We have a chance at a tender from a mountain park authority. They want a fleet of powered hip-assist exoskeletons to lend to visitors who climb the long stone stairs. Most borrowers have never worn one, so counter staff should get it on a standing person in about a minute, over normal trousers, for waists from 75 to 100 cm. Staff swap and charge the batteries at the counter. I expect 2,000 units a year. The tender scores price first, then repair, so keep the stock of different spares small. Build cost has to land near 420 euros.

It should give 15 N m peak and 5 N m rated at the hips, with the two legs passing each other at up to 500 degrees a second. Count on 11 W average draw and 5 hours between battery swaps. Ready to wear, batteries included, I want 1.8 kg. People will take high steps, step sideways and sit down on benches in it, so leave the thighs free from 20 degrees back to 95 forward, and 25 out to the side. If the batteries run flat halfway up, the visitor has to be able to walk on without fighting the machine. There must also be one obvious way to stop the assist.

It will be out in rain, dust and sweat, so IP54. Nobody at the counter should need a tool to hand it out or take it back.

## Design

**What the stairs ask of the machine**

The drive must give 15 N m in pulses, one leg forward while the other goes back. Five hours at 11 W is 55 Wh. I also allow 100 N of pull in a tight belt. Price and mass both punish every extra motor, so that comes first.

**1. One motor between the legs**

One drive per hip is the usual layout. It needs two motors, two gearboxes and two power stages, and the second motor alone adds 90 g. On stairs the legs work in opposition, so I use one motor that floats in its bearings. Its case swings the left strut and its gear output swings the right.

- The belt takes no pitching moment from the drive. A drive between belt and thigh would load it with up to 15 N m.
- Both struts can rise together freely for sitting.
- The price is that the torque is always equal and opposite. The machine can't help someone stand up from a bench.

A yaw moment remains. The push at a cuff is 15 N m over the distance from axis to cuff: 40 N at 376 mm, and 58 N at the shortest reach, 260 mm. With the struts 220 mm apart, that twists the pod by up to 12.7 N m, and by more when the legs spread.

**2. A pod on the belly, and legs that change length**

One motor must sit on one line across the body, in front of the belly or behind the back. From behind, the struts would run under the thighs on a bench, so it goes in front. That line is not the hip's. I take the hip joint as 120 mm behind the axis and 80 mm below it. From 22° back to 50° forward, the distance from axis to cuff then runs from 412 to 262 mm. A fixed strut would drag the cuff 150 mm along the thigh at each big step, so each strut is a free telescope with 152 mm of stroke.

**3. Gearing that a tired leg can turn**

The motor gives 0.5 N m peak and 0.17 N m rated. A worm could supply the ratio in one stage, but a leg could hardly drive it backwards. Two planetary stages of 1 + 75/15 = 6 give 36:1. At 85% efficiency that is 15.3 N m peak and 5.2 N m rated. There is no brake.

- Both stages share one 75-tooth ring of module 0.5.
- At peak, each output planet pin carries 15 / (3 × 0.01125) = 444 N. The second stage is therefore 10 mm wide, against 8 for the first.
- Suns and planets are case-hardened 16MnCr5. Ring and output shaft are 42CrMo4.
- The cartridge turns in two 30 × 42 × 7 ball bearings, in aluminium blocks on a bent 1.5 mm aluminium channel.

**4. Wires into a motor that swings**

The case swings 140°. Loose leads would fatigue, and slip rings cost money. Three phase ribbons and one sensor ribbon lie as a clock spring in a closed cassette with 190° of swing. Rubber-faced lugs stop each strut at 30° back and 110° forward, before the ribbons run out.

**5. Struts that bend but don't bind**

- A forged aluminium elbow leads from each hub to a sideways hinge that allows 10° in and 30° out. At full length the hinge carries 36.4 N × 374 mm = 13.6 N m. Over 17 mm between bush centres that is 800 N, or 23 MPa on each 7 × 5 mm bush.
- Tube and slider are flat-sided aluminium extrusions. Round ones would need a key to stop the cuff turning.
- PTFE-filled acetal pads guide the slider. Fully out, the upper and lower pads are 34.5 mm apart and the cuff hangs 155 mm below the lower ones. A collar pad then carries about 200 N, or 2.3 MPa. Friction acts on 364 N in all, ten times the push. Whether the strut slides under load is to be worked out; if not, the pads must stand further apart.
- The slider bends most at that pad: 5.6 N m over about 165 mm³ is 34 MPa.

**6. On and off at a counter**

Each belt wing ends in a hardened steel tongue that latches into the pod and brings the battery connection with it. Two buttons hold each tongue, so one accidental press can't open the belt. The cuffs close with a quick-release buckle and hook tape, and clip off their struts by a slide.

**7. Power, and a clear stop**

One 18650 cell holds 3.6 V × 2.9 Ah = 10.4 Wh, so 55 Wh needs six. They sit in two equal packs on the belt, in series at 21.6 V, and slide out of their holders for charging. Every battery connector is keyed against reversal.

A leg can also drive the motor. When the packs take no charge, a 20 ohm resistor on the frame burns 26² / 20 = 34 W. A single red membrane key stops and switches on. A press cuts the gate supply at once, and the motor runs free. To switch on, the key must be let go and then held for 2 s, because a second press in fright would otherwise bring the assist back.

**8. Rain**

The shells close on a gasket, with lip seals at the hubs and O-rings under the screw heads. The belt buttons can't be sealed cheaply. Walls cut the arms off from the drive, and the arms dry out through a grille.

**Making 2,000 a year**

- Shells, wings, pack cases, buttons and guides: injection moulded, with draft along the pull. Whether the volume carries the tools waits for quotes.
- Elbows: drop forged with 3° draft, then milled and broached.
- Tubes and sliders: sawn from extrusion and drilled; the tube's slot is milled.
- Barrel, caps and shafts: turned. Gears: hobbed or broached.
- Frame: laser-cut and bent.
- Pads, linings and bands: die-cut. Webbing: cut to length.
- Bought: motor, bearings, seals, cells, buckles, contacts and screws.

**Assembly**

1. Bond the stator into the barrel. Fit rotor, end shield and motor cap, then ring, both gear stages and gear cap.
2. Wind the ribbons into the cassette. Add bearing blocks, stop arms and ring magnets.
3. Screw the cartridge and boards to the frame, and the frame to the rear shell.
4. Put buttons and springs in the front shell, and close the shells on the gasket.
5. Press in the hub seals. Fit each leg with one M5 screw, then its cuff.
6. Latch the wings, and add packs and shoulder straps.

For service, the belly pad peels off to show the shell and frame screws. A leg comes off with its one hub screw.

**Check against the brief**

- **15 N m peak, 5 N m rated:** 15.3 and 5.2 at the drive's axis by calculation, in opposition only. That margin of 2 to 4% rests on the gears reaching 85%, so both are to be tested. Rated torque is for strides. Held steadily, the winding loses an estimated 8 W and its thermistor cuts the assist back. The wearer's hip gets full torque only near 50° forward; at 20° back, the push has a lever of about 290 mm there, not 409, so 15.3 × 290 / 409 = 10.8 N m, and 3.7 rated: missed. That takes a motor with half more torque at the same speed, with driver, brake resistor, gears, struts and pod checked for the higher load, or the buyer's word that the drive's axis counts.
- **500°/s:** the motor needs 314 rad/s × 0.055 = 17.3 V plus the winding's drop. At rated torque the drop is about 8 W / 3.1 A = 2.6 V. That fits 21.6 V, but not nearly empty packs at 6 × 3 = 18 V: missed there. It takes a winding with fewer turns and more driver current, to be tested on such packs. Peak torque and top speed don't come together.
- **5 hours at 11 W:** met with new cells, 63 Wh / 11 W = 5.7 h. Ageing eats the margin: below 55 / 63 = 87% of capacity it's missed. Larger cells or earlier replacement is a question for the buyer.
- **1.8 kg:** missed. I estimate 2.07 kg, to be weighed. The cells weigh as much as the excess, and the five hours need them: will the buyer accept it, plus what the second slides and any stronger motor add?
- **Thigh 20° back to 95° forward:** reached by calculation to about 50° forward, missed beyond. The struts swing far enough, but the telescope is then fully in. When the wearer sits, the cuff has to slide about 95 mm along the thigh toward the knee. Each strut needs a second slide for those 95 mm, with the push held to its value at 260 mm of reach; its guides, mass and price are to be worked out. 20° back takes 409 of the 412 mm on an assumed hip joint, so the outward stroke must be worked out for all waists too.
- **25° sideways:** met, 30°.
- **Walking with flat batteries:** no brake and a gear that can be driven backwards; the drag is to be tested.
- **One obvious stop:** a single key does it, the only red part on the outside. The belt buttons, thumb tabs and cuff releases are light grey, because in red they could be taken for the stop. Whether a first-time visitor finds a 13 mm key in a hurry is to be tested.
- **Waist 75 to 100 cm:** estimated range 70 to 108 cm; to be tested.
- **One minute to fit:** to be tested.
- **No tools at the counter, batteries swapped there:** met: belt, cuffs and packs open by hand. A 12.6 V charger is still to be chosen.
- **IP54:** to be tested.
- **Few spares:** met in part. Elbows, strut pieces, cuffs, wings and packs serve both sides. Belts, hip pads, linings and shoulder straps are still handed, and the belt buttons come in two mirrored forms. One flat belt and one flat shoulder strap could serve both sides; the rest must be redrawn.
- **420 euros:** not costed; to be priced before the tender goes in. The single drive and the shared pieces serve it.
- **Weak spot:** the plastic rear shell is meant for stride pulses, not for a lasting 40 N at the cuffs. Its strength and creep under the 12.7 N m twist, and the larger one with the legs spread, must be calculated before release; if they fall short, it needs ribs or a metal plate.

**Still open**

The model below has none of these changes yet:

- Second slide: release waits for it.
- Winding, pad spacing, rear shell and handed spares: still to be settled.
- Torque, weight and battery ageing: release waits for the buyer's answers.

design.py (build123d, millimetres) builds the pieces and their assembly, and ends with product, the parts list, where each made piece names the folder of its shop programs. Its other words: bodies: what moves as one, the first standing still; joins: how the copies of a body hold; joints: a tree, each at 0 in the pose drawn; stops: copies that meet at the end of a range; couples: gears, screws, belts and cables; springs: their two ends; cables: drawn only; order: each copy with the way it comes from, and how far; show: about six seconds of the product at work; stands: false if it is held, hung or bolted down; mounted: what a wall, door or bench holds; yearly: how many are made in a year; spec: the ratings, loads, sizes and flows of such a product; drives: what moves each axis; tools: tool points with their payload. Part 1 of 4:

FILE: design.py
"""Hip-assist hiking exoskeleton: one floating drive in a pod on the belly swings two telescopic thigh struts against each other."""

import math
from functools import cache

from build123d import *

# x points to the wearer's left, y backward. Outlines are corners (x, y, radius); turned profiles are (diameter, z, chamfer).

AXIS_HEIGHT = 410
LEAN_BACK = 5
LEAN_IN = 2
CUFF_DIP = 3
HIP_BACK, HIP_FORWARD = 30, 110
SPREAD_IN, SPREAD_OUT = 10, 30
SLIDE_IN, SLIDE_OUT = 116, 36
HIP_JOINT = (120, -80)  # the wearer's, behind and below the drive's axis
CUFF_TILT = 15

# Pod skin: rows of control points (x, y, z) from the middle outward, each from the chin over the nose to the brow
POD_ROWS = [
    [(0, 8, -41), (0, -20, -39), (0, -27, -21), (0, -27, 0), (0, -25, 19), (0, -16, 37), (0, 6, 39)],
    [(24, 8, -41), (23, -20, -39), (24, -26, -21), (24, -27, 0), (23, -24, 19), (21, -15, 37), (21, 7, 39)],
    [(48, 8, -40), (44, -17, -37), (46, -24, -20), (47, -27, 0), (44, -23, 19), (40, -11, 38), (39, 9, 41)],
    [(66, 8, -31), (61, -14, -29), (62, -22, -17), (64, -25, 0), (59, -19, 19), (54, -6, 40), (53, 11, 43)],
    [(75, 10, -19), (73, -6, -18), (71, -16, -10), (72, -18, 2), (70, -14, 19), (65, -1, 41), (63, 14, 46)],
    [(77, 20, -9), (75, 10, -3), (75, 1, 4), (75, -8, 11), (75, -11, 22), (72, 2, 41), (70, 16, 48)],
    [(79, 27, -5), (77, 21, 7), (77, 10, 16), (79, -7, 20), (80, -5, 29), (77, 7, 43), (75, 19, 50)],
]
ARM_X, ARM_Z, ARM_RISE, ARM_END = 101, 32, 22, 20  # an arm has u along it and v across it, from between its buttons
ARM_SECTION = [(-27, 27), (-21, 19), (-10, 10), (0, 0), (10, 9), (21, 17), (26, 25)]  # v, depth behind the ridge
ARM_ROWS = [(-8, -1, 1), (6, 7, 0.9), (20, 14, 0.8), (34, 21, 0.7)]  # u, y of the ridge, share of the depth
SKIN_REAR, SKIN_DRAFT = 54, 2
WALL = 1.8
BOND = 0.1
SEAM_Y, SEAM_KNEE, SEAM_SWEEP, SEAM_RADIUS = 28.5, 64, 14, 40
SEAM_GAP, GASKET_T, GASKET_W = 0.9, 1.2, 1.1  # rubber of 25 Shore A
BULKHEAD_X, LEAD_SEAL_Z, LEAD_SEAL_L, LEAD_D, LEAD_SEAL_HOLES = 70.3, 19, 4, 1.6, [(-2, 2), (-2, -2)]
LEAD_SEAL_EDGE, LEAD_SEAL_SQUEEZE = [(-4, -4, 1), (0, -4.5), (0, 4.5), (-4, 4, 1)], 0.3
FASCIA_T, INSET_T, TRIM_T = 1.4, 1.4, 1
FASCIA_EDGE = [(0, -15, -37), (24, -14, -37), (46, -12, -34), (60, -11, -27), (68, -14, -13), (68, -19, 3), (70, -13, 19), (74, -3, 32), (72, 3, 41), (62, -1, 39), (44, -8, 36), (22, -12, 35), (0, -13, 35)]
FASCIA_FOCUS = (0, 45, 0)  # the fascia's edge leans toward this point
INSET_EDGE = [(-46, 16, 18), (-50, -32, 27), (50, -32, 27), (46, 16, 18)]
TRIM_EDGE = [(-37, 10, 7), (-42.5, -9, 0.6), (-40.5, -9, 0.6), (-33, 2, 8), (33, 2, 8), (40.5, -9, 0.6), (42.5, -9, 0.6), (37, 10, 7)]
TRIM_SLOT = (38, 3, 1.4, 0, 6)
SHELL_WINDOW, FASCIA_WINDOW = (114, 48, 14), (68, 30, 10)
FASCIA_PEG, INSET_PEG, TRIM_PEG = (62, 14), (40, -8), (26, 6)
PEG_D, PEG_HOLE = 2, 2.3
SHELL_SCREWS = [(62.5, -17.5, -5), (59, 27, 0), (77, 40, 17), (91, 10, 29)]  # x, z, y of the boss's end
SCREW_RING, SCREW_RING_SEAT = (2.5, 0.6), (4, 0.48)  # O-ring under each head in the rear shell
SEAL_X, SEAL_D, SEAL_W, SEAL_GRIP, HUB_BOSS_D = 71, 26, 4, 0.6, 30  # lip seal 20 x 26 x 4
SADDLE_T, SADDLE_PLAY = 1.1, 0.05
POWER_X, POWER_Y, POWER_SEAT, POWER_HOLE, POWER_RIM = 23, 12, 39.1, 10, 13
VENT_D, VENT_DEPTH, VENT_PITCH, VENT_FIRST = 1.2, 4, (2.3, 2), (72, 9)
VENT_DIMPLES, VENT_DIMPLE_DEPTH = 4, 1.1
VENT_ROWS = [(0, 1), (0.5, 1), (0, 1), (0.5, 1), (1, 1), (0.5, 3), (1, 4), (1.5, 5), (2, 4), (2.5, 3), (3, 2)]  # from below: pitches to the first hole, holes

# Belt latch, in an arm
BUTTON_V, BUTTON, BUTTON_FACE_Y, BUTTON_SLOPE = 17.3, (21, 9, 3.5), 15.5, (0.42, 0.75)
LATCH_Y, PAWL_T, BUTTON_TRAVEL, BUTTON_SEAT_Y = 29, 2.6, 2.2, 19
TONGUE_T, TONGUE_W, TONGUE_NOSE, TONGUE_KNEE, TONGUE_RADIUS = 1.5, 22, -9, 21.5, 2.3
TONGUE_Y = LATCH_Y + 0.1 + TONGUE_T / 2
NOTCH_FROM, NOTCH_TO, NOTCH_V = -4, 2, 8
GUIDE_V, MOUTH_FLARE = 6.8, 1.5

# Battery connectors: a soft shroud on the plug seals round the socket's nose
CONNECTOR_W, CONNECTOR_H, SOCKET_BODY_L, PLUG_L = 11, 5.2, 10, 8
SOCKET_NOSE, NOSE_L, NOSE_LEAD, MATED = (8.6, 4.4, 2.1), 5, 0.7, 5.1
NOSE_CORNER, KEY_TAPER, KEYWAY = 0.9, 4, [(-0.4, 0.6, 0.3), (0.4, 0.6, 0.3), (1.5, 3.2, 0), (-1.5, 3.2, 0)]  # the key: a square flank at the plus contact, and a rib between the contacts
SHROUD, SHROUD_DEPTH, SHROUD_FLOOR, SHROUD_SQUEEZE = (CONNECTOR_W, 6.8, 3), 4.7, 1.5, 0.15
NECK_W, SOCKET_NECK, PLUG_NECK_L, PRONG_V = 8.2, (-3.6, -2), 2, 4.75
CONTACT_V, CONTACT_D, CONTACT_PIN, CONTACT_GRIP = 2.1, 2.4, (1.5, 3.7), 0.1
SOCKET_CONTACT, PIN_CONTACT_L = (-7.2, 4.8), 5.5
LEAD_SLOT_V, LEAD_SLOT_L, LEAD_RISE = 3.4, 10, 1.75  # behind the socket the leads rise through a slot onto the tongue

# Wing: x along the belt, y up, z outward from its rim
WING_ROOT, WING_HEADING, WING_RADIUS, WING_SWEEP, WING_END = (21, 36), 50, 164, 31, 84
WING_SECTION = [(24.2, -3), (23.5, 6, 3), (18, 9.5, 8), (0, 13, 50), (-18, 9.5, 8), (-23.5, 6, 3), (-24.2, -3)]
COVER_EDGE, COVER_T = [(3, -18, 4), (82, -20.5, 3), (82, 20.5, 3), (3, 18, 4)], 1.2
ROOT_SEAM_X, ROOT_SEAM_W, ROOT_SEAM_DEPTH = 1.8, 1, 0.3
COVER_PEGS = [(22, 4), (76, -6)]
TONGUE_SCREWS = [(x, y) for x in (1, 11) for y in (6.5, -6.5)]
DECK_Z, DECK_T, DECK_L, DECK_SCREW = 3.5, 2, 16, (9, 13)
LOOP_X, LOOP_Y, LOOP_Z, LOOP_T, LOOP_REACH, LOOP_SWIVEL, STRAP_LEAN = 33, 12, -2, 3, 30, -19, 22

# Soft goods. A fold is (straight length before it, angle, radius of the middle layer, skew of its line)
BELT_W, BELT_T, BELT_RETURN = 38, 1.5, 75  # the free ends lie over the packs, and are pulled forward to tighten
CLAMP, CLAMP_T = (9, BELT_W - 2, 2), 2.5
BELT_FOLDS = [(32, -181.6, 2.25, 0), (10.5, -20, 5, 0), (4.1, 20, 5, 0), (22.4, -88, 40, -20), (88, -20, 20, 30),
              (13, 225, 2.5, 0), (2.8, -45, 2.3, 0), (2.5, -43.8, 3, 0), (27, 61.7, 5, -11)]
LOCK_BAR = (6.6, 3, 3.2)  # the buckle's second bar, which pinches the free end: how far from the first, wide, high
KEEPER_W, KEEPER_T, KEEPER_FOLDS = 8, 0.5, [(6, 50, 1, 0), (1.2, -50, 1, 0), (3.6, -50, 1, 0), (1.2, 50, 1, 0)]
HIP_PAD_T, LINING_T = 8, 0.5
HIP_PAD_FOLDS = [(0, -27, 160, 0), (44.7, -88, 35.2, -20)]
HIP_PAD_EDGE = [(-2, -27), (100, -28), (200, -36), (266, -36, 14), (266, 36, 14), (200, 36), (100, 25), (-2, 24)]
LINING_FOLDS = [(run, angle, radius - (HIP_PAD_T + LINING_T) / 2, skew) for run, angle, radius, skew in HIP_PAD_FOLDS]
LINING_EDGE = [(-2, -27), (98, -28), (191.9, -33.8), (257.9, -33.8, 14), (257.9, 38.2, 14), (191.9, 38.2), (98, 25), (-2, 24)]
BELLY_PAD_T = 6
BELLY_PAD_HALF = [(54, -34, 12), (84, -6, 10), (116, -3, 12), (121, 16, 6), (103, 65, 10), (76, 47, 10), (45, 33, 20)]
STRAP_W, STRAP_T, STRAP_END = 20, 1, 30
# A shoulder strap is sewn round its adjuster's middle bar, runs down through the loop and back up over that bar
STRAP_FOLDS = [(12, -40, 1.5, 0), (2.55, 220, 1.75, 0), (57.85, 182.8, 2.5, 0), (53.2, -40, 2, 0), (2, 80, 2.8, 0), (2, -40, 2, 0),
               (28.2, 30, 150, -48), (79, 48, 60, -20), (29, 108, 60, 24),
               (29, 15, 80, -12), (51, -180, 1.6, -55), (43, -52, 60, -50), (30, -50, 60, -50), (36.8, 19, 30, 32)]
TAIL_W, TAIL_END, TAIL_FOLDS = 20, 235, [(50, -26, 30, -35)]

# Battery pack: x along the belt, y up, z outward from the belt
PACK, PACK_TOP, PACK_WALL = (78, 74, 7), 24.5, 1.5
GRIP_L, GRIP_STEP, GRIP_TOPS = 24, 0.3, (18, 14, 10)
HOLDER_T, LID_Z, RAIL, LIP_Y, LIP_L, LIP_H, LIP_RAMP = 1.8, 2, 2, 21, 14, 2.7, (6, 1.5)
BRIDGE_X, BRIDGE_W, BRIDGE_T, BRIDGE_GAP = 28, 8, 1.4, 1.3
PORT_Z, CELL_PAPER, CELL_PAPER_T = 9.2, (57, 18, 3), 0.5
CASE_Z = LID_Z + PACK_WALL
CELL_D, CELL_L, CELL_XS, CELL_Z = 18.4, 65, (-26.5, -7.5, 11.5), 13.2  # 18650
GUARD_X, GUARD_Z, GUARD_BOARD, GUARD_HOLES = 28.6, 17.5, (14, 60, 2), [(0, -26), (0, 26)]

# Drive cartridge: z along the hip axis, toward the wearer's left; x down the struts
MODULE, SUN_TEETH, PLANET_TEETH, RING_TEETH, SHIFT, BACKLASH = 0.5, 15, 30, 75, 0.3, 0.04
STAGE_RATIO = 1 + RING_TEETH / SUN_TEETH
ORBIT = MODULE * (SUN_TEETH + PLANET_TEETH) / 2
PLANET_ANGLES = (0, 120, 240)
PIN_D, PIN_HOLE, PLANET_BORE, CARRIER_D = 5, 4.98, 8.01, 32  # K5x8 needle cages run between an h5 pin and a G6 bore
PIN_TIP_D, PIN_TIP_L, CHEEK_HOLE, CHEEK_D, CHEEK_BORE = 4, 1.3, 3.98, 30.5, 14.5
FIRST_Z, FIRST_W, SECOND_Z, SECOND_W, END_FLOAT = -10.35, 8, -24.85, 10, 0.15
CARRIER_T, CHEEK_T = 2.5, 1.5
RING_D, RING_TIP_D, RING_FROM, RING_TO = 42, 36.3, -25.3, -2
RING_PIN_Z, RING_PIN_D, RING_RELIEF = -12.5, 3, (38.8, 4.15)
BARREL_D, BARREL_BORE, BARREL_END, BARREL_SCREW_Z = 49, 45, 36, 32
GEAR_END, GEAR_SCREW_Z = -40, -36
BARREL_SCREW_ANGLES = range(30, 360, 60)
CAP_FACE, CAP_BORE, CAP_SHOULDER = 37, 39, 32
COIL_Z, COIL_PITCH, RIBBON_T, PHASE_WIRE_D, CLIP_EYE = 40, 1.2, 0.2, 1.3, 4
CUP_D, CUP_BORE, COIL_WALL, COIL_OUTLETS = 48.8, 46.4, 0.8, (-10, 194)
STACK_FROM, STACK_TO, WINDING, STATOR_BORE, ROTOR_D, ROTOR_BORE = 8, 18, 2.5, 27, 26, 20
ROTOR_BEARING, ROTOR_BEARING_ZS = (5, 13, 4), (0.5, 23)  # 695
NEEDLE_BEARING, NEEDLE_Z, NEEDLE_SEAT = (15, 21, 12), -53.5, 20.98  # HK 1512 in an N6 bore
OUTPUT_BEARING_Z = -32.3  # a third 6806, round the second carrier
MAIN_BEARING, MAIN_Z, MAIN_SEAT = (30, 42, 7), 43, 30.01  # 6806 on a k5 seat
SHIELD_Z, SHIELD_BACK, SPACER_L, SHIELD_DOWEL, SHIELD_DOWEL_D = 23, 28.5, 3, (0, 21.2), 2
SPLINE_D, SPLINE_ROOT, SPLINE_FLUTES, FLUTE_R, SPLINE_FROM, SPLINE_TO, SPLINE_PLAY = 14, 11, 6, 2, 54.5, 66, 0.02
HUB_THREAD_L = 11
LEAD_HOLE_D, LEAD_HOLE_R, MOTOR_LEAD_ANGLE, GROMMET_BORE = 5.5, 17.75, 180, 4.6
ROTOR_BOARD_D, ROTOR_BOARD_HOLES = 28, [(0, 10.5), (0, -10.5)]
RING_MAGNET, MAGNET_LIFT = (25, 21, 5), 2.5
STRUT_BOARD, STRUT_BOARD_X, STRUT_BOARD_HOLES, STRUT_STANDOFF_L = (9, 30, 1, 0, 3.5), 63.5, [(0, -2.2), (0, -8.2)], 10
SHIELD_VENT_D, SHIELD_VENT_ANGLES, THERMISTOR_ANGLE, GROMMET_PLAY = 6, range(0, 360, 60), 0, 0.1
BARREL_OUT = [(BARREL_D, GEAR_END, 0.3), (BARREL_D, -32), (46, -28), (46, 2), (BARREL_D, 6), (BARREL_D, BARREL_END, 0.3)]
BARREL_IN = [(BARREL_BORE, GEAR_END, 0.4), (BARREL_BORE, -32), (RING_D, -32, 0.5), (RING_D, RING_TO), (40, RING_TO), (40, -0.5), (11, -0.5), (11, 0.5), (13, 0.5), (13, 4.5, 0.3),
             (43.5, 4.5), (43.5, STACK_FROM), (BARREL_BORE, STACK_FROM), (BARREL_BORE, SHIELD_Z), (46, SHIELD_Z), (46, BARREL_END, 0.4)]
MOTOR_CAP_OUT = [(45.97, 25.5, 0.5), (45.97, BARREL_END), (BARREL_D, BARREL_END), (BARREL_D, CAP_FACE, 0.3), (CAP_SHOULDER, CAP_FACE), (CAP_SHOULDER, MAIN_Z), (MAIN_SEAT, MAIN_Z), (MAIN_SEAT, 50, 0.5),
                 (18, 50), (18, SPLINE_FROM), (SPLINE_D, SPLINE_FROM), (SPLINE_D, SPLINE_TO, 0.5)]
MOTOR_CAP_IN = [(CAP_BORE, 25.5, 0.3), (CAP_BORE, 35), (25, 35), (25, 46), (0, 46), (0, SPLINE_TO)]
GEAR_CAP_OUT = [(25, NEEDLE_Z, 0.3), (25, -50), (MAIN_SEAT, -50, 0.5), (MAIN_SEAT, -MAIN_Z), (CAP_SHOULDER, -MAIN_Z), (CAP_SHOULDER, GEAR_END - 1), (BARREL_D, GEAR_END - 1, 0.3),
                (BARREL_D, GEAR_END), (44.97, GEAR_END), (44.97, OUTPUT_BEARING_Z, 0.5)]
GEAR_CAP_IN = [(NEEDLE_SEAT, NEEDLE_Z, 0.4), (NEEDLE_SEAT, -41.5), (18, -41.5), (18, -38.5), (CAP_BORE, -38.5), (CAP_BORE, OUTPUT_BEARING_Z, 0.3)]
SHIELD_OUT = [(45.98, SHIELD_Z, 0.2), (45.98, 25.5), (27, 25.5), (27, SHIELD_BACK, 0.3)]
SHIELD_IN = [(13.01, SHIELD_Z, 0.3), (13.01, 27.5), (9, 27.5), (9, SHIELD_BACK)]
OUTPUT_FLANGE, OUTPUT_RACE = (-33.3, -25), (14.995, -40)  # h5
OUTPUT_OUT = [(SPLINE_D, -SPLINE_TO, 0.5), (SPLINE_D, -SPLINE_FROM), (OUTPUT_RACE[0], -SPLINE_FROM, 0.25), OUTPUT_RACE, (15.6, OUTPUT_RACE[1]), (15.6, OUTPUT_FLANGE[0]),
              (CARRIER_D, OUTPUT_FLANGE[0], 0.3), (CARRIER_D, OUTPUT_BEARING_Z), (MAIN_SEAT, OUTPUT_BEARING_Z), (MAIN_SEAT, OUTPUT_FLANGE[1], 0.3)]
OUTPUT_HOLLOW, OUTPUT_POCKET = (7, 23), (9, 9, 6)  # pockets between the pins: across, how far out, deep
ROTOR_HUB_OUT = [(7.5, 4.5), (7.5, STACK_FROM - 1.5), (22, STACK_FROM - 1.5), (22, STACK_FROM - 0.5), (19.95, STACK_FROM - 0.5), (19.95, STACK_TO, 0.5), (7.5, STACK_TO), (7.5, SHIELD_Z)]
SUN_TIP_D = MODULE * (SUN_TEETH + 2 + 2 * SHIFT)
PLANET_TIP_D = MODULE * (PLANET_TEETH + 2 - 2 * SHIFT)
SHAFT_FROM, SHAFT_TEETH_TO, SHAFT_TO = -10.1, -2, 27.5
ROTOR_SHAFT_OUT = [(SUN_TIP_D, SHAFT_FROM, 0.3), (SUN_TIP_D, SHAFT_TEETH_TO), (6.4, SHAFT_TEETH_TO), (6.4, 0.5), (5.005, 0.5), (5.005, SHAFT_TO, 0.3)]  # k5
SUN_OUT = [(SUN_TIP_D, SECOND_Z), (SUN_TIP_D, FIRST_Z - END_FLOAT, 0.3)]
STOP_T, STOP_HUB, STOP_REACH, STOP_W = 3, 10.2, 18.5, 7
BUMPER_R, BUMPER_D, BUMPER_PROUD, LUG_H, LUG_BACK = 15.2, 3, 0.4, 4, -9
STOP_ANGLE = 90 + (HIP_FORWARD - HIP_BACK) / 2

# Frame and boards
FRAME_L, FRAME_T, FRAME_Y, FRAME_Z, FRAME_FRONT, FRAME_RADIUS = 107, 1.5, 25.5, 26, -1, 1.5
FRAME_WINDOW, FRAME_NUTS = (76, 22, 6), [(side * x, z) for x, z in ((28, -18.5), (28, 18.5), (58, -5.2), (58, 15)) for side in (1, -1)]
FRAME_EAR = [(FRAME_L / 2, -12, 1), (67.5, -12, 4), (67.5, 2, 3), (62.2, 2, 1), (62.2, 19.2, 4), (FRAME_L / 2, 19.2, 1)]
BLOCK_R = 23.5
BLOCK_EDGE = [(-BLOCK_R, -BLOCK_R, BLOCK_R - 0.1), (BLOCK_R, -BLOCK_R, BLOCK_R - 0.1), (BLOCK_R, 8, 20), (21, FRAME_Y, 1), (-21, FRAME_Y, 1), (-BLOCK_R, 8, 20)]
BLOCK_T, BLOCK_RELIEF, BLOCK_BORE = 10.5, (39, 7.5), 26
BLOCK_SCREW_X, BLOCK_SCREW_Z, BLOCK_THREAD_L, BLOCK_DOWEL_Z = 48, 17.5, 5.5, 12
BOARD_Y, BOARD_T, STANDOFF_L = 12.5, 1.2, 4
MAIN_X, MAIN_BOARD, MAIN_HOLES = -21, (63, 27, 2), [(-27.5, 6), (27.5, -7)]
KEY_BOARD, KEY_HOLES = (41, 27, 2, 9), [(-7.5, 6), (20, 6)]
DRIVER_BOARD, DRIVER_HOLES = (88, 27, 2), [(-40, 7), (40, 7)]
THERMAL_PAD, THERMAL_PAD_X = (40, 20, 1), 12
RESISTOR_SCREW, RESISTOR_ACCESS_D = (-12, 18.5), 6
RESISTOR, RESISTOR_TAB, RESISTOR_LEAD = (16.2, 10.4, 3.2), 3, (17, 2.54, 1.5)  # TO-220
THERMOSTAT, THERMOSTAT_X, BRAKE_WIRE_D = (15, 5.4, 2.4), -1, 0.8
MAIN_PORTS = {"strut": (-28.5, -5), "key": (11, -9.5), "link": (1, 8.5)}
DRIVER_PORTS = {"left": (39, -5.5), "right": (-39, -5.5), "motor": (14, 8.5), "brake": (-3, 10.3), "link": (MAIN_X + MAIN_PORTS["link"][0], -8.5)}
KEY_PORTS = {"main": (-2, -9.5), "rotor": (COIL_Z - POWER_X, -8.5), "strut": (26.5, -5)}
ROTOR_PORT, THERMISTOR_PORT, STRUT_PORT = (8.4, 0), (-11, 0), (0, 15.6)
GUARD_PORTS = {"B+": (4, 20.6), "B-": (-4, -20.6), "P+": (4, 12), "P-": (4, -16.4), "B1": (-4.6, 21), "B2": (4.6, -21), "T+": (-2, 21), "T-": (0.6, 21)}

# Elbow: sections (depth, width, corner radius) round its bend
STRUT_X, HINGE_DROP = 110, 38
HUB_D, HUB_FROM, HUB_TO, HUB_SCREW_SEAT = 20, SPLINE_FROM + STOP_T, 78, 102
HUB_HOLLOW_TO, HUB_SPLINE_TO, HUB_LEAD_IN, HUB_RELIEF = 94, 67, 0.8, (14.6, 4)  # the relief takes the broach's end and its chips
BEND_R, FORGE_DRAFT = 20, 3
ELBOW_NECK = [(HUB_TO, 22, 22.4, 9.5), (84, 22, 22.4, 7)]
ELBOW_BEND = [(0, 22, 22.4, 5), (22.5, 22, 22.4, 4), (45, 22, 22, 3.5), (67.5, 22, 20.5, 3), (90, 22, 19, 3)]
FORK_GAP, FORK_FLOOR, CHEEK_R, FORK_LEAD_IN = 12, 11, 9.3, 0.6
FORK_HOLLOW_D, FORK_HOLLOW_L = 8, 16  # lightens the elbow
HINGE_D, HINGE_BUSH, HINGE_HOLE, EYE_LEAD_IN = 7, (9, 5), 6.98, 0.3  # bush: outside, length
HINGE_PIN_OUT = [(HINGE_D, -13.2, 0.4), (HINGE_D, 11.2), (9, 11.2), (9, 12.4, 0.6)]
HINGE_GROOVE = (5, -12, -11.2)  # DIN 6799, 5

# Strut: z up from the hinge pin
TUBE, TUBE_WALL, TUBE_TOP, TUBE_END = (18, 22, 3), 1.2, -12, -222
SOCKET_L, SOCKET_GAP, HEAD_TONGUE, HEAD_SHOULDER = 35, 0.15, 11.8, -9.8
BUFFER_D, BUFFER_L, BUFFER_Z = 8, 12, -18
TUBE_SCREW_ZS = (-26, -42)
COLLAR_H, COLLAR_PROUD, COLLAR_SLEEVE = 9, 1.3, 12
COLLAR_RAMP_Y, COLLAR_RAMP = 8.9, 30
BARB_Z, BARB_W, BARB_WINDOW = -212.2, 5.8, (9, 4.4, 1.6)
SLIDER, SLIDER_WALL, SLIDER_TOP, SLIDER_END, SLIDE_PLAY = (11, 15, 2.5), 1.1, -168, -360, 0.1
LINER_STEM, LINER_SHOULDER, LINER_BLADE, LINER_WEB = 24, 3, (7, 18.6), 2
GUIDE_PAD_W, GUIDE_PAD_L, PAD_PLAY = 5, 17.5, 0.15
GUIDE_PAD_T = (TUBE[1] - SLIDER[1]) / 2 - TUBE_WALL - PAD_PLAY
PAD_RIB, PAD_RIB_H = (3.5, 5.5), 0.8  # across the pad's back, from its lower end
WIPER, WIPER_T = (7, 7.5, 0.5), 4
SLOT_BUFFER_L, SLOT_BUFFER_TAIL = 2.5, 5.5
MOUNT_NUT, MOUNT_NUT_L = (5, 12.5), 15
TIP_H, TIP_FLOOR = 6, 2
TAB_Z, TAB, TAB_FOOT, TAB_SCREW, TAB_SEAT, SLOT_W = -186, (8, 30, 2.5), 5, 11, 11.7, 5
TAB_H, TAB_DISH, TAB_DISH_DEPTH = 5.5, 15, 2.2
PIVOT_Y, PIVOT_Z, PIVOT_D, PIVOT_HOLE, PIVOT_BUSH = 19.5, -338, 3, 2.97, (4.5, 3, 7.5, 0.75)
MOUNT_W, MOUNT_GAP, MOUNT_BACK, MOUNT_FOOT_DROP, MOUNT_SCREW_DROP = 15, 7.8, 10, 13, 17
MOUNT_ARM, MOUNT_DROP, MOUNT_RISE, MOUNT_SLOPE = 15, 21.6, 13.5, 3
MOUNT_WEB, MOUNT_WEB_T = (-11, -4.5), 4  # between the cheeks: from, to
PIVOT_GRIP = MOUNT_W / 2 + 0.1
PIVOT_PIN_OUT = [(PIVOT_D, -PIVOT_GRIP - 1.7, 0.3), (PIVOT_D, PIVOT_GRIP), (5, PIVOT_GRIP), (5, PIVOT_GRIP + 1, 0.3)]
PIVOT_GROOVE = (2.3, -PIVOT_GRIP - 0.8, -PIVOT_GRIP)  # DIN 6799, 2.3

# Cuff: from its pivot, y backward
CUFF_R, CUFF_FRONT, PLATE_T, CUFF_PAD_T, BAND_T, BAND_W, PATCH_T = 73, 10, 2.5, 4, 2, 46, 1.5
CUFF_Y = CUFF_FRONT + CUFF_R
PLATE_EDGE = [(-58, -26, 6), (-24, -33, 60), (24, -33, 60), (58, -26, 6), (58, 26, 6), (24, 33, 60), (-24, 33, 60), (-58, 26, 6)]
CUFF_PAD_EDGE = [(-60, -28, 8), (-24, -35, 60), (24, -35, 60), (60, -28, 8), (60, 30, 8), (24, 37, 60), (-24, 37, 60), (-60, 30, 8)]
PLATE_BOSS, PLATE_FACE = [(-11, -31, 2), (11, -31, 2), (15.5, -15, 20), (16, 31, 3), (-16, 31, 3), (-15.5, -15, 20)], 5.7
PLATE_RIM_L, PLATE_RIM_W, PLATE_RIM_H = 102, 2.2, 1.2
PATCH_EDGE, PATCH_ANGLE = [(-21, -24, 14), (21, -24, 2), (21, 24, 2), (-21, 24, 14)], 39
STITCH_INSET, STITCH_W, STITCH_DEPTH = 2.5, 0.5, 0.3
BAND_START, CUFF_BUCKLE_ANGLE, CUFF_BUCKLE_HALF = 18, 118, 8
CUFF_BAR_ANGLE, BAND_TURN_R, BAND_SPARE = 12, 3, 70
BAND_TAIL, BAND_TAIL_W, BAND_TAIL_T = 35, 38, 1
STUD_W, STUD_EYE_W, STUD_EYE_D, STUD_FLANGE_H, STUD_FLANGE_Y = 20, 6, 8, 20, 4.2
STUD_RIB_ZS, STUD_RIB, STUD_NECK, STUD_TIP = (-6, 6), 5, (2, 7.7, 9.6), (1.6, 11.8)  # a rib's neck: thick, from, to; its tip: thick, at
RELEASE_W, RELEASE_TOP, RELEASE_END, CHANNEL_TOP, CHANNEL_BACK = 16, 12, -37, 26, 12
RELEASE_SLOT_Z, COVER_FILM = -22, 0.5
GATE_W, GATE_TAPER, GATE_PLAY, GATE_CATCH = 26, (-30, -13), 0.3, 1.4
RELEASE_TRAVEL = GATE_CATCH + GATE_PLAY


# Sketch and solid helpers


def polar(radius, angle):
    return radius * math.cos(math.radians(angle)), radius * math.sin(math.radians(angle))


def tan(angle):
    return math.tan(math.radians(angle))


def oblong(width, height, radius=0, x=0, y=0):
    return [(x + a * width / 2, y + b * height / 2, radius) for a, b in ((-1, -1), (1, -1), (1, 1), (-1, 1))]


def span(x0, x1, y0, y1, radius=0):
    return oblong(abs(x1 - x0), abs(y1 - y0), radius, (x0 + x1) / 2, (y0 + y1) / 2)


def bevelled(width, depth, bevel):
    x, y = width / 2, depth / 2
    return [(a, b, 1.8) for a, b in ((x - bevel, -y), (x, bevel - y), (x, y - bevel), (x - bevel, y), (bevel - x, y), (-x, y - bevel), (-x, bevel - y), (bevel - x, -y))]


def legs(corners):
    """Each corner, its radius, and the directions to the corners before and after it."""
    points = [Vector(c[0], c[1]) for c in corners]
    return [(p, c[2] if len(c) > 2 else 0, (points[k - 1] - p).normalized(), (points[(k + 1) % len(points)] - p).normalized()) for k, (p, c) in enumerate(zip(points, corners))]


def grown(corners, by):
    """An anticlockwise outline, moved outward."""
    out = []
    for p, radius, back, on in legs(corners):
        a, b = Vector(-back.Y, back.X), Vector(on.Y, -on.X)
        q = p + (a + b) * (by / (1 + a.dot(b)))
        out.append((q.X, q.Y, radius and max(radius + math.copysign(1, on.cross(back).Z) * by, 0.3)))
    return out


def outline(corners):
    """The face inside straight edges with rounded corners."""
    edges, ends = [], []
    for p, radius, back, on in legs(corners):
        half = math.radians(back.get_angle(on)) / 2
        ends.append([p + way * (radius / math.tan(half)) for way in (back, on)])
        if radius:
            edges.append(Edge.make_three_point_arc(ends[-1][0], p + (back + on).normalized() * (radius / math.sin(half) - radius), ends[-1][1]))
    edges += [Edge.make_line(a[1], b[0]) for a, b in zip(ends, ends[1:] + ends[:1]) if (a[1] - b[0]).length > 1e-6]
    face = Face(Wire(edges))
    return face if face.normal_at().Z > 0 else -face


def prism(corners, z0, z1, draft=0, plane=Plane.XY):
    """An outline at z0, drawn to z1 and narrowing by its draft."""
    face, way = Pos(0, 0, z0) * outline(corners), (0, 0, z1 - z0)
    return plane.location * (Solid.extrude_taper(face if z1 > z0 else -face, way, draft) if draft else Solid.extrude(face, way))


def along_y(corners, y0, y1, draft=0, plane=Plane.XZ):
    return prism(corners, -y0, -y1, draft, plane)


def rod(d, start, way, length, draft=0):
    plane = Plane(start, z_dir=way)
    return Solid.make_cone(d / 2, d / 2 - length * tan(draft), length, plane) if draft else Solid.make_cylinder(d / 2, length, plane)


def post(d, x, z, y0, y1, draft=0, plane=Plane.XZ):
    return plane.location * rod(d, (x, z, -y0), (0, 0, y0 - y1), abs(y1 - y0), draft)


def drilled(d, start, way, depth):
    """A blind hole with the drill's point."""
    tip = outline([(0, 0), (d / 2, 0), (d / 2, depth), (0, depth + d / 2 / tan(59))])
    return Plane(start, z_dir=way).location * Solid.revolve(Plane.XZ * tip, 360, Axis.Z)


def tapped(d, pitch, start, way, depth):
    """A blind thread, drilled three pitches deeper."""
    return rod(d, start, way, depth) + drilled(d - pitch, start, way, depth + 3 * pitch)


def half_section(outside, inside=None):
    """The points (radius, z) of a turned piece with its chamfers: up the outside and down the bore."""
    rows = outside + (inside or [(0, outside[0][1]), (0, outside[-1][1])])[::-1]
    return [(q.X, q.Y) for p, size, back, on in legs([(r[0] / 2, *r[1:]) for r in rows]) for q in ([p + back * size, p + on * size] if size else [p])]


def turned(outside, inside=None):
    return Plane.XZ * outline(half_section(outside, inside))


def both_sides(*shapes):
    return [*shapes, *(s.mirror(Plane.YZ) for s in shapes)]


def gear(teeth, shift, root_d, tip_d, thinner):
    """An involute outline of 20 degrees, with a tooth on +x."""
    pitch_r, pressure = MODULE * teeth / 2, math.radians(20)
    base_r = pitch_r * math.cos(pressure)
    at_base = (MODULE * (math.pi / 2 + 2 * shift * math.tan(pressure)) - thinner) / (2 * pitch_r) + math.tan(pressure) - pressure

    def flank(r, tooth, side):
        roll = math.acos(min(base_r / r, 1))
        return polar(r, tooth * 360 / teeth + side * math.degrees(at_base - math.tan(roll) + roll))

    root, tip, low, edges = root_d / 2, tip_d / 2, max(root_d / 2, base_r), []
    for k in range(teeth):
        for side in (-1, 1):
            edges.append(Edge.make_three_point_arc(*(flank(r, k, side) for r in (low, (low + tip) / 2, tip))))
        edges.append(Edge.make_three_point_arc(flank(tip, k, -1), flank(tip, k, 0), flank(tip, k, 1)))
        floor = feet = [flank(low, k, 1), flank(low, k + 1, -1)]
        if low > root:
            floor = [flank(root, k + share, 0) for share in (0.42, 0.58)]
            edges += [Edge.make_tangent_arc(foot, -Vector(foot), end) for foot, end in zip(feet, floor)]
        edges.append(Edge.make_three_point_arc(floor[0], flank(root, k + 0.5, 0), floor[1]))
    return Face(Wire(edges))


def sun_outline(play=0):
    return gear(SUN_TEETH, SHIFT, SUN_TIP_D - 4.5 * MODULE + 2 * play, SUN_TIP_D + 0.05, BACKLASH - 2 * play)


def flute_places():
    return [polar(SPLINE_ROOT / 2 + FLUTE_R, k * 360 / SPLINE_FLUTES) for k in range(SPLINE_FLUTES)]


def spline_bore():
    """The hub's side of the 6 x 11 x 14 spline, whose flutes are round."""
    with BuildSketch() as bore:
        Circle(SPLINE_D / 2 + SPLINE_PLAY)
        with Locations(*flute_places()):
            Circle(FLUTE_R - SPLINE_PLAY, mode=Mode.SUBTRACT)
    return bore.sketch.face()


def stations(folds, start=0):
    """Folds with the places on the flat where each begins and ends."""
    out = []
    for run, angle, radius, skew in folds:
        out.append((start + run, start := start + run + math.radians(abs(angle)) * radius / math.cos(math.radians(skew)), angle, radius, skew))
    return out


def rolled(station, share):
    """Where the flat lies after that share of one fold."""
    begin, _, angle, radius, skew = station
    line, rise = Pos(begin, 0, 0) * Rot(0, 0, skew), math.copysign(radius, angle)
    return line * Pos(0, 0, rise) * Rot(0, -angle * share, 0) * Pos(-math.radians(abs(angle)) * radius * share, 0, -rise) * line.inverse()


def after_folds(folds, count, start=0, share=1):
    """The place on a strap's middle line after so many folds, the last of them to that share."""
    place, (*rows, last) = Location(), stations(folds, start)[:count]
    for station in rows:
        place *= rolled(station, 1)
    return place * rolled(last, share) * Pos(last[0] + share * (last[1] - last[0]), 0, 0)


def strap_edge(folds, width, end):
    return span(0, stations(folds)[-1][1] + end, -width / 2, width / 2)


def folded(corners, thickness, folds, start=0):
    """A flat outline laid through its folds. Its corners lie on the straights."""
    rest, points, place, parts = outline(corners), [Vector(*c[:2]) for c in corners], Location(), []
    for station in stations(folds, start):
        begin, end, angle, _, skew = station
        count = max(4, round(abs(angle) / 12))
        lines = [Plane((begin + (end - begin) * k / count, 0, 0), x_dir=(0, 0, 1), z_dir=polar(1, skew)) for k in range(count + 1)]
        sections = []
        for k, line in enumerate(lines):
            ahead = [(p, (p - line.origin).dot(line.z_dir)) for p in points]
            cuts = [p + (q - p) * (a / (a - b)) for (p, a), (q, b) in zip(ahead, ahead[1:] + ahead[:1]) if a * b < 0]
            low, high = sorted(cuts, key=lambda p: p.Y)
            up = Vector(0, 0, thickness / 2)
            sections.append(place * rolled(station, k / count) * Wire.make_polygon([low - up, high - up, high + up, low + up]))
        parts += [place * Pos(0, 0, -thickness / 2) * Solid.extrude(rest.split(lines[0], Keep.BOTTOM), (0, 0, thickness)), Solid.make_loft(sections)]
        rest, place = rest.split(lines[-1], Keep.TOP), place * rolled(station, 1)
    return (place * Pos(0, 0, -thickness / 2) * Solid.extrude(rest, (0, 0, thickness))).fuse(*parts, tol=1e-4)


def curved(corners, radius, thickness):
    """An outline seen from the front, laid on an upright cylinder and thickened outward."""
    arc = Edge.make_three_point_arc(*((*polar(radius, a), -60) for a in (190, 270, 350)))
    face = (Face.extrude(arc, (0, 0, 120)) & along_y(corners, 0, -2 * radius)).face()
    return Solid.thicken(face, thickness, normal_override=(0, -1, 0))


# The pod's skin

ARM = Plane((ARM_X, 0, ARM_Z), x_dir=(1, 0, tan(ARM_RISE)), z_dir=(0, -1, 0))


@cache
def pod_net():
    """The skin's control points from arm to arm. Each row runs on to the rear with the draft."""
    rows = [[Vector(p) for p in row] for row in POD_ROWS]
    rows += [[ARM.from_local_coords((u, v, -ridge - depth * share)) for v, depth in ARM_SECTION] for u, ridge, share in ARM_ROWS]
    rows = [[Vector(-p.X, p.Y, p.Z) for p in row] for row in rows[:0:-1]] + rows
    net = []
    for before, row, after in zip(rows[:1] + rows, rows, rows[1:] + rows[-1:]):
        rims = [row[i] + (Vector(0, 1, 0) + (after[i] - before[i]).cross(Vector(0, way, 0)).normalized() * tan(SKIN_DRAFT)) * (SKIN_REAR - row[i].Y) for i, way in ((0, -1), (-1, 1))]
        net.append([tuple(p) for p in (rims[0], *row, rims[1])])
    return net


def blend(t, count):
    """Weights of a cubic B-spline that ends on its first and last control point."""
    k = max(min(int(t), count - 2), 0)
    f, w = t - k, [0] * (count + 2)
    w[k:k + 4] = (1 - f) ** 3 / 6, (3 * f ** 3 - 6 * f * f + 4) / 6, (-3 * f ** 3 + 3 * f * f + 3 * f + 1) / 6, f ** 3 / 6
    w[1], w[2], w[-2], w[-3] = w[1] + 2 * w[0], w[2] - w[0], w[-2] + 2 * w[-1], w[-3] - w[-1]
    return [(i, share) for i, share in enumerate(w[1:-1]) if share]


@cache
def pod_sections():
    """Points of the skin with their outward normals, section by section."""
    net = pod_net()

    def point(s, t):
        terms = [(a * b, net[i][j]) for i, a in blend(s, len(net)) for j, b in blend(t, len(net[0]))]
        return Vector(*(sum(w * p[c] for w, p in terms) for c in range(3)))

    def normal(s, t):
        return (point(s + 0.01, t) - point(s - 0.01, t)).cross(point(s, t + 0.01) - point(s, t - 0.01)).normalized()

    return [[(point(s / 2, t / 2), normal(s / 2, t / 2)) for t in range(2 * len(net[0]) - 1)] for s in range(2 * len(net) - 1)]


@cache
def pod(depth):
    """The solid inside the pod's skin, less so much all round; it runs on behind the seam."""
    rows = [[p - n * depth for p, n in row] for row in pod_sections()]
    for k, way in ((0, Vector(-ARM.x_dir.X, 0, ARM.x_dir.Z)), (-1, ARM.x_dir)):
        rows[k] = [p - way * (p - rows[k][0]).dot(way) for p in rows[k]]
    whole = Solid.make_loft([Wire([Edge.make_spline(row, parameters=list(range(len(row)))), Edge.make_line(row[-1], row[0])]) for row in rows])
    end = ARM.location * Pos(ARM_END - depth, 0, -45) * Rot(0, -1, 0) * prism(span(0, 40, -50, 50), -30, 60)
    return whole.cut(*both_sides(end)).solid()


def seam_layer(front, back):
    """All between two distances behind the seam of the pod's shells."""
    def line(by):
        knee, y = SEAM_KNEE - by * tan(SEAM_SWEEP / 2), SEAM_Y + by
        far, radius = y + (200 - knee) * tan(SEAM_SWEEP), max(SEAM_RADIUS - by, 0)
        return [(-200, far), (-knee, y, radius), (knee, y, radius), (200, far)]

    return prism(line(front) + line(back)[::-1], -120, 120)


def skin_y(depth, x, z):
    return min(p.Y for p, _ in pod(depth).find_intersection_points(Axis((x, 0, z), (0, 1, 0))))


def fascia_cutter():
    focus, edge = Vector(FASCIA_FOCUS), FASCIA_EDGE + [(-x, y, z) for x, y, z in FASCIA_EDGE[-2:0:-1]]
    rings = [[focus + (Vector(p) - focus) * ((y - focus.Y) / (p[1] - focus.Y)) for p in edge] for y in (12, -36)]
    return Solid.make_loft([Wire([Edge.make_spline(ring, periodic=True)]) for ring in rings], ruled=True)


FASCIA_IN, FASCIA_OUT = -BOND, -BOND - FASCIA_T
INSET_IN, INSET_OUT = FASCIA_OUT - BOND, FASCIA_OUT - BOND - INSET_T
TRIM_IN, TRIM_OUT = INSET_OUT - BOND, INSET_OUT - BOND - TRIM_T


def hub_opening():
    return rod(SEAL_D, (SEAL_X, 0, 0), (1, 0, 0), 100) + rod(SEAL_D - 3, (SEAL_X - 3, 0, 0), (1, 0, 0), 3)


def belt_mouth():
    """The way in for tongue and socket, flared so that the wing centres itself."""
    def section(u, width, height, back=0):
        plane = Plane(ARM.from_local_coords((u, 0, -TONGUE_Y)) - Vector(back, 0, 0), x_dir=ARM.y_dir, z_dir=ARM.x_dir)
        return (plane * outline(oblong(width, height))).outer_wire()

    throat, funnels = ARM_END - MOUTH_FLARE - 0.2, []
    for size in ((TONGUE_W + 0.7, TONGUE_T + 0.35), (CONNECTOR_W + 0.7, CONNECTOR_H + 0.35)):
        wide = [across + 2 * MOUTH_FLARE for across in size]
        funnels.append(Solid.make_loft([section(throat, *size, 0.7), section(throat, *size), *(section(throat + MOUTH_FLARE, *wide, back) for back in (0, -60))], ruled=True))
    return funnels[0] + funnels[1]


def button_holes():
    return [along_y(grown(oblong(*BUTTON, 0, side * BUTTON_V), 0.25), LATCH_Y + 1, -6, 0.5, ARM) for side in (1, -1)]


LEAD_SEAL = Pos(BULKHEAD_X, SEAM_Y + (BULKHEAD_X - SEAM_KNEE) * tan(SEAM_SWEEP), LEAD_SEAL_Z) * Rot(0, 0, SEAM_SWEEP) * Plane.YZ.location


def bulkhead():
    """Walls the drive and the boards off from an arm, where the buttons let water in"""
    return along_y(oblong(2.2, 140, 0, BULKHEAD_X), -30, 34, 0.5)


def vent_holes(beyond=0):
    """A grille at the arm's root, outside the bulkhead, through which the latch dries. It runs out beside the hub in dimples."""
    (x0, z0), (along, up) = VENT_FIRST, VENT_PITCH
    places = [(x0 + (first + k) * along, z0 + row * up) for row, (first, count) in enumerate(VENT_ROWS) for k in range(count)]
    return [post(VENT_D + 2 * beyond, x, z, skin_y(0, x, z) + beyond + (VENT_DIMPLE_DEPTH if k < VENT_DIMPLES else VENT_DEPTH), -20) for k, (x, z) in enumerate(places)]


def power_opening():
    seat = (POWER_X, POWER_Y, POWER_SEAT)
    return rod(POWER_RIM, seat, (0, 0, 1), 60) + rod(POWER_HOLE, seat, (0, 0, -1), 2.5)


# Pod

PLUG_NECK_U = TONGUE_NOSE - MATED - SHROUD_FLOOR - PLUG_NECK_L / 2


def make_front_shell():
    r = HUB_BOSS_D / 2
    side_wall = Plane((SEAL_X, 0, 0), x_dir=(tan(1), 1, 0), z_dir=(1, -tan(1), 0))
    seal_pad = prism([(-30, -r - 1), (r - 0.3, -r + 0.3, r - 0.5), (r - 0.3, r - 0.3, r - 0.5), (-30, r + 1)], -1, 10, plane=side_wall)
    hub_boss = prism([(-r, -r + 0.3, r - 0.5), (26, -r - 0.5), (26, r + 0.5), (-r, r - 0.3, r - 0.5)], -3, SEAL_W + 0.3, plane=side_wall)
    bosses = [post(7, x, z, y, y - 24, -0.5) for x, z, y in SHELL_SCREWS]
    sleeves = [along_y(span(-12.4, 12.4, side * 10.9, side * 32, 3), -6, LATCH_Y, 0.5, ARM) for side in (1, -1)]
    guides = [along_y(oblong(28, 1.7, 0, 7, side * GUIDE_V), -4, LATCH_Y - 0.1, 0.5, ARM) for side in (1, -1)]
    plug_keeper = along_y(oblong(1.3, 6, 0, PLUG_NECK_U), TONGUE_Y - CONNECTOR_H / 2 - 0.1, -8, -0.5, ARM)
    # A saddle takes each bearing block, and so centres the hub in its seal
    saddle = along_y(oblong(SADDLE_T, 100, 0, BLOCK_SCREW_X), FRAME_FRONT - 0.5, -30, -0.5) - rod(2 * (BLOCK_R + SADDLE_PLAY), (0, 0, 0), (1, 0, 0), SEAL_X)
    with BuildPart() as shell:
        add(pod(0))
        add(pod(WALL).cut(*both_sides(seal_pad, bulkhead(), saddle, plug_keeper, *bosses, *sleeves, *guides)), mode=Mode.SUBTRACT)
        add([boss - pod(WALL / 2) for boss in both_sides(hub_boss)])
        add(seam_layer(0, 60), mode=Mode.SUBTRACT)
        insert_holes = [post(3.5, x, z, y, y - 4.5) + post(2.8, x, z, y, y - 8, 0.5) for x, z, y in SHELL_SCREWS]
        window = along_y(oblong(*SHELL_WINDOW), 0, -40, 1).cut(*both_sides(saddle))
        add([*both_sides(hub_opening(), belt_mouth(), *button_holes(), *vent_holes(), *insert_holes, post(PEG_HOLE, *FASCIA_PEG, -5, -40)), window, power_opening()], mode=Mode.SUBTRACT)
        notch = [(depth + LEAD_SEAL_SQUEEZE, z - math.copysign(LEAD_SEAL_SQUEEZE, z), *radius) for depth, z, *radius in LEAD_SEAL_EDGE]
        add(both_sides(LEAD_SEAL * prism(notch, -2.5, 2.5)), mode=Mode.SUBTRACT)
    return shell.part


HEAD_SEATS = [(side * x, y + 2, z) for x, z, y in SHELL_SCREWS for side in (1, -1)] + [(x, FRAME_Y + FRAME_T + 2, z) for x, z in FRAME_NUTS]


def screw_wells():
    """Wells in the rear shell for the heads of the shell and frame screws, and for their O-rings."""
    d, depth = SCREW_RING_SEAT
    return [post(5.4, x, z, y, 48, -0.5) + post(d, x, z, y, y - depth, 1) for x, y, z in HEAD_SEATS]

def make_rear_shell():
    stop_y = LATCH_Y + PAWL_T + BUTTON_TRAVEL

    def rib(length, width, u, v, y):
        return along_y(oblong(length, width, 0, u, v), 48, y, 0.5, ARM)

    towers = [post(7.8, x, z, y, 48, -0.5) for x, z, y in SHELL_SCREWS]
    spring_seats = [rib(16, 1.5, 0, v, stop_y) + rib(1.5, 6, 0, v, stop_y) + post(2.5, 0, v, stop_y - 3, 48, -0.5, ARM) for v in (BUTTON_V, -BUTTON_V)]
    guides = [rib(23, 1.5, 5, v, TONGUE_Y + TONGUE_T / 2 + 0.15) for v in (GUIDE_V, -GUIDE_V)]
    # The plug's neck floats in a fork, which takes its push and pull
    prongs = [rib(PLUG_NECK_L - 0.1, 3, PLUG_NECK_U, side * (NECK_W + 3.2) / 2, TONGUE_Y - CONNECTOR_H / 2) for side in (1, -1)]
    cradle = rib(PLUG_NECK_L - 0.1, NECK_W + 2, PLUG_NECK_U, 0, TONGUE_Y + CONNECTOR_H / 2).fuse(*prongs)
    pads = [post(8.4, x, z, FRAME_Y + FRAME_T, 40, -1) for x, z in FRAME_NUTS]
    pads += [along_y(span(x - 0.7, x + 0.7, z, math.copysign(35, z)), 40, FRAME_Y + FRAME_T + 0.2, 0.5) for x, z in FRAME_NUTS[:4]]
    lip_zone = seam_layer(-1.5, SEAM_GAP + 0.5) & along_y(oblong(2 * SEAM_KNEE - 12, 200), 0, 60)
    with BuildPart() as shell:
        add(pod(0) & seam_layer(SEAM_GAP, SEAM_GAP + WALL))
        add([feature - seam_layer(SEAM_GAP + WALL / 2, 60) for feature in both_sides(*towers, *spring_seats, *guides, cradle) + pads])
        add(((pod(WALL + 0.2) & lip_zone) - pod(WALL + 1.3)).solids())
        add(screw_wells(), mode=Mode.SUBTRACT)
        add([post(2.9, x, z, y - 3, y) for x, y, z in HEAD_SEATS], mode=Mode.SUBTRACT)
    return shell.part


def make_gasket():
    with BuildPart() as gasket:
        add(pod(WALL - GASKET_W) & seam_layer((SEAM_GAP - GASKET_T) / 2, (SEAM_GAP + GASKET_T) / 2))
        add(pod(WALL).cut(*both_sides(bulkhead())), mode=Mode.SUBTRACT)
    return gasket.part


def make_lead_seal():
    """Threaded on the leads before their ends are crimped, it stays with the rear shell; the front shell's notch slides over it"""
    with BuildPart() as seal:
        extrude(outline(LEAD_SEAL_EDGE), LEAD_SEAL_L / 2, both=True)
        with Locations(*LEAD_SEAL_HOLES):
            Cylinder(LEAD_D / 2, LEAD_SEAL_L, mode=Mode.SUBTRACT)
    return seal.part


def pegs(place, depth, length):
    y = skin_y(depth, *place)
    return both_sides(post(PEG_D, *place, y - 0.7, y + length))


def make_fascia(outside=FASCIA_OUT):
    with BuildPart() as fascia:
        add(pod(outside) & fascia_cutter())
        add(pod(FASCIA_IN), mode=Mode.SUBTRACT)
        add(pegs(FASCIA_PEG, FASCIA_IN, 2))
        add([along_y(oblong(*FASCIA_WINDOW, 0, INSET_PEG[1]), 0, -40, 1), *both_sides(post(PEG_HOLE, *INSET_PEG, 0, -40))], mode=Mode.SUBTRACT)
    return fascia.part


def make_inset():
    with BuildPart() as inset:
        add(pod(INSET_OUT) & along_y(grown(INSET_EDGE, 3), -16, -36, 15))
        add(pod(INSET_IN), mode=Mode.SUBTRACT)
        add(pegs(INSET_PEG, INSET_IN, FASCIA_T))
        add(both_sides(post(PEG_HOLE, *TRIM_PEG, 0, -40)), mode=Mode.SUBTRACT)
    return inset.part


def make_trim():
    with BuildPart() as trim:
        add(pod(TRIM_OUT) & along_y(TRIM_EDGE, -16, -40))
        add([pod(TRIM_IN), along_y(oblong(*TRIM_SLOT), -24, -40)], mode=Mode.SUBTRACT)
        add(pegs(TRIM_PEG, TRIM_IN, INSET_T))
    return trim.part


def make_power_key():
    with BuildPart() as key:
        revolve(turned([(3, -5.56), (3.4, 0), (POWER_RIM - 0.3, 0), (POWER_RIM - 0.3, 1), (10.8, 1), (10, 0.65), (5, 0.65), (4.4, 1.6)]), Axis.Z)
    return key.part


def button_face(behind=0):
    return Plane((0, 0, -BUTTON_FACE_Y), z_dir=(*BUTTON_SLOPE, 1)).offset(-behind)


def button_hollows():
    back = -LATCH_Y - PAWL_T
    pockets = [prism(oblong(5.4, BUTTON[1] - 2.8, 2, side * 6.3), back, 0, 0.5).split(button_face(1.6), Keep.BOTTOM) for side in (1, -1)]
    return [*pockets, rod(4.7, (0, 0, back), (0, 0, 1), -BUTTON_SEAT_Y - back, 0.5)]


@cache
def make_button_a():
    """A belt release. Its pawl stands in a notch of the tongue, and a ramp lets the tongue in."""
    back = -LATCH_Y - PAWL_T
    with BuildPart() as button:
        add(prism(oblong(*BUTTON), back, 0, 0.5))
        split(bisect_by=button_face(), keep=Keep.BOTTOM)
        fillet(button.faces().sort_by(Axis.Z).filter_by(button_face())[-1].edges(), 0.8)
        add(prism(oblong(BUTTON[0] + 2.4, 3), back, -LATCH_Y))
        pawl = [(NOTCH_FROM + 0.2, back), (NOTCH_TO - 0.2, back), (NOTCH_TO - 0.2, back + 0.4), (NOTCH_FROM + 2.2, -LATCH_Y), (NOTCH_FROM + 0.2, -LATCH_Y)]
        add(along_y(pawl, NOTCH_V + 0.2 - BUTTON_V, 0))
        add(button_hollows(), mode=Mode.SUBTRACT)
    return button.part


def make_button_b():
    with BuildPart() as button:
        mirror(make_button_a(), Plane.XZ)
    return button.part


# Belt

WING = ARM.location * Pos(WING_ROOT[0], 0, -WING_ROOT[1]) * Rot(0, WING_HEADING, 0)
TONGUE = ARM.location * Pos(0, 0, -TONGUE_Y)
KNEE_IN_WING = (WING.inverse() * TONGUE * Pos(TONGUE_KNEE, 0, 0)).position
TONGUE_SETBACK = (TONGUE_RADIUS + TONGUE_T / 2) * tan(WING_HEADING / 2)
TONGUE_FOLDS = [(TONGUE_KNEE - TONGUE_SETBACK, -WING_HEADING, TONGUE_RADIUS + TONGUE_T / 2, 0)]
TONGUE_HOLES = [(x - KNEE_IN_WING.X - TONGUE_SETBACK, y) for x, y in TONGUE_SCREWS]


def on_wing(angle):
    return Pos(0, 0, -WING_RADIUS) * Rot(0, angle, 0) * Pos(0, 0, WING_RADIUS)


DECK = on_wing(WING_SWEEP)
WING_AXIS = Axis((0, 0, -WING_RADIUS), (0, 1, 0))


def wing_arc(depth):
    """The wing's section, less so much all round, swept along the belt up to its end wall."""
    sections = [on_wing(angle) * (Plane.YZ * outline(grown(WING_SECTION, -depth))).outer_wire() for angle in range(-12, 39, 10)]
    end = Plane((WING_END - depth, 0, -15), z_dir=(1, 0, tan(3)))
    return Solid.make_loft(sections).split(end, Keep.BOTTOM)


def inside_belt(beyond=0):
    return rod(2 * (WING_RADIUS + beyond), (0, -60, -WING_RADIUS), (0, 1, 0), 120).rotate(WING_AXIS, 135)


def wing_root():
    return Plane(WING.inverse() * ARM.location * Pos(ARM_END + 0.2, 0, 0) * Rot(0, 90, 0))


def loop_notches():
    return [prism(span(LOOP_X - 4, LOOP_X + 12, side * 17, side * 30), -10, LOOP_Z + LOOP_T + 0.1, 1) for side in (1, -1)]


def under_deck():
    return DECK * prism(span(-12, 40, -20.5, 20.5), -10, DECK_Z)


DECK_SCREWS = [DECK * Pos(DECK_SCREW[0], side * DECK_SCREW[1], DECK_Z + DECK_T) for side in (1, -1)]


def wing_blank():
    tongue_z = KNEE_IN_WING.Z + TONGUE_T / 2
    bosses = [((x, y, tongue_z), 5, 1.75, 5.5) for x, y in TONGUE_SCREWS] + [((LOOP_X, y, LOOP_Z + LOOP_T), 6, 2.3, 7.1) for y in (LOOP_Y, -LOOP_Y)]
    deck_end = Plane((DECK * Pos(DECK_L, 0, DECK_Z)).position, z_dir=(1, 0, tan(3)))
    with BuildPart() as wing:
        add(wing_arc(0))
        add(prism(oblong(ROOT_SEAM_W, 60, 0, ROOT_SEAM_X), 1, 20) - wing_arc(ROOT_SEAM_DEPTH), mode=Mode.SUBTRACT)
        add((DECK * prism(span(-12, DECK_L + 1, -22, 22, 4), DECK_Z, DECK_Z + DECK_T, 3)).split(deck_end, Keep.BOTTOM))
        add(wing_arc(WALL).cut(*(rod(d, seat, (0, 0, 1), 12, -1) for seat, d, _, _ in bosses)), mode=Mode.SUBTRACT)
        add([inside_belt(), under_deck()], mode=Mode.SUBTRACT)
        split(bisect_by=wing_root())
        add([rod(pilot, seat, (0, 0, 1), depth, 0.5) for seat, _, pilot, depth in bosses], mode=Mode.SUBTRACT)
        # Notches for the strap's loop, the hatch over the battery lead, and the lead's way out
        add(loop_notches(), mode=Mode.SUBTRACT)
        add(prism(span(42, 70, -12, 12, 4), -16, 14, 1), mode=Mode.SUBTRACT)
        add(prism(oblong(6, 5, 1, WING_END), -26, 0, 1), mode=Mode.SUBTRACT)
        add([rod(PEG_HOLE, (x, y, -20), (0, 0, 1), 40) for x, y in COVER_PEGS], mode=Mode.SUBTRACT)
    return wing.part


def make_wing():
    with BuildPart() as wing:
        add(wing_blank())
        with Locations(*DECK_SCREWS):
            Hole(1.4, DECK_T + 1)
    return wing.part


def make_wing_cover():
    under = wing_arc(-BOND)
    with BuildPart() as cover:
        add(wing_arc(-BOND - COVER_T) & prism(COVER_EDGE, -20, 20, 1))
        add([under, inside_belt()], mode=Mode.SUBTRACT)
        for x, y in COVER_PEGS:
            z = max(p.Z for p, _ in under.find_intersection_points(Axis((x, y, 0), (0, 0, 1))))
            add(rod(PEG_D, (x, y, z + 0.7), (0, 0, -1), 2.7))
    return cover.part


def tongue_edge():
    w, end = TONGUE_W / 2, stations(TONGUE_FOLDS)[0][1] + TONGUE_HOLES[-1][0] + 4
    root, front, back = TONGUE_NOSE + SOCKET_BODY_L, TONGUE_NOSE - SOCKET_NECK[1], TONGUE_NOSE - SOCKET_NECK[0]
    prong = [(root, -PRONG_V, 0.3), (back, -PRONG_V, 0.1), (back, -NECK_W / 2, 0.1), (front, -PRONG_V, 0.3), (TONGUE_NOSE, -PRONG_V, 0.5)]  # its barb stands in the socket's neck
    half = [(root + LEAD_SLOT_L, -LEAD_SLOT_V, 1.5), (root, -LEAD_SLOT_V, 0.3), *prong,
            (TONGUE_NOSE, -w, 2.5), (NOTCH_FROM, -w, 0.3), (NOTCH_FROM, -NOTCH_V, 0.3), (NOTCH_TO, -NOTCH_V, 0.3), (NOTCH_TO, -w, 0.3), (end, -w, 3)]
    return half + [(x, -y, r) for x, y, r in half[::-1]]
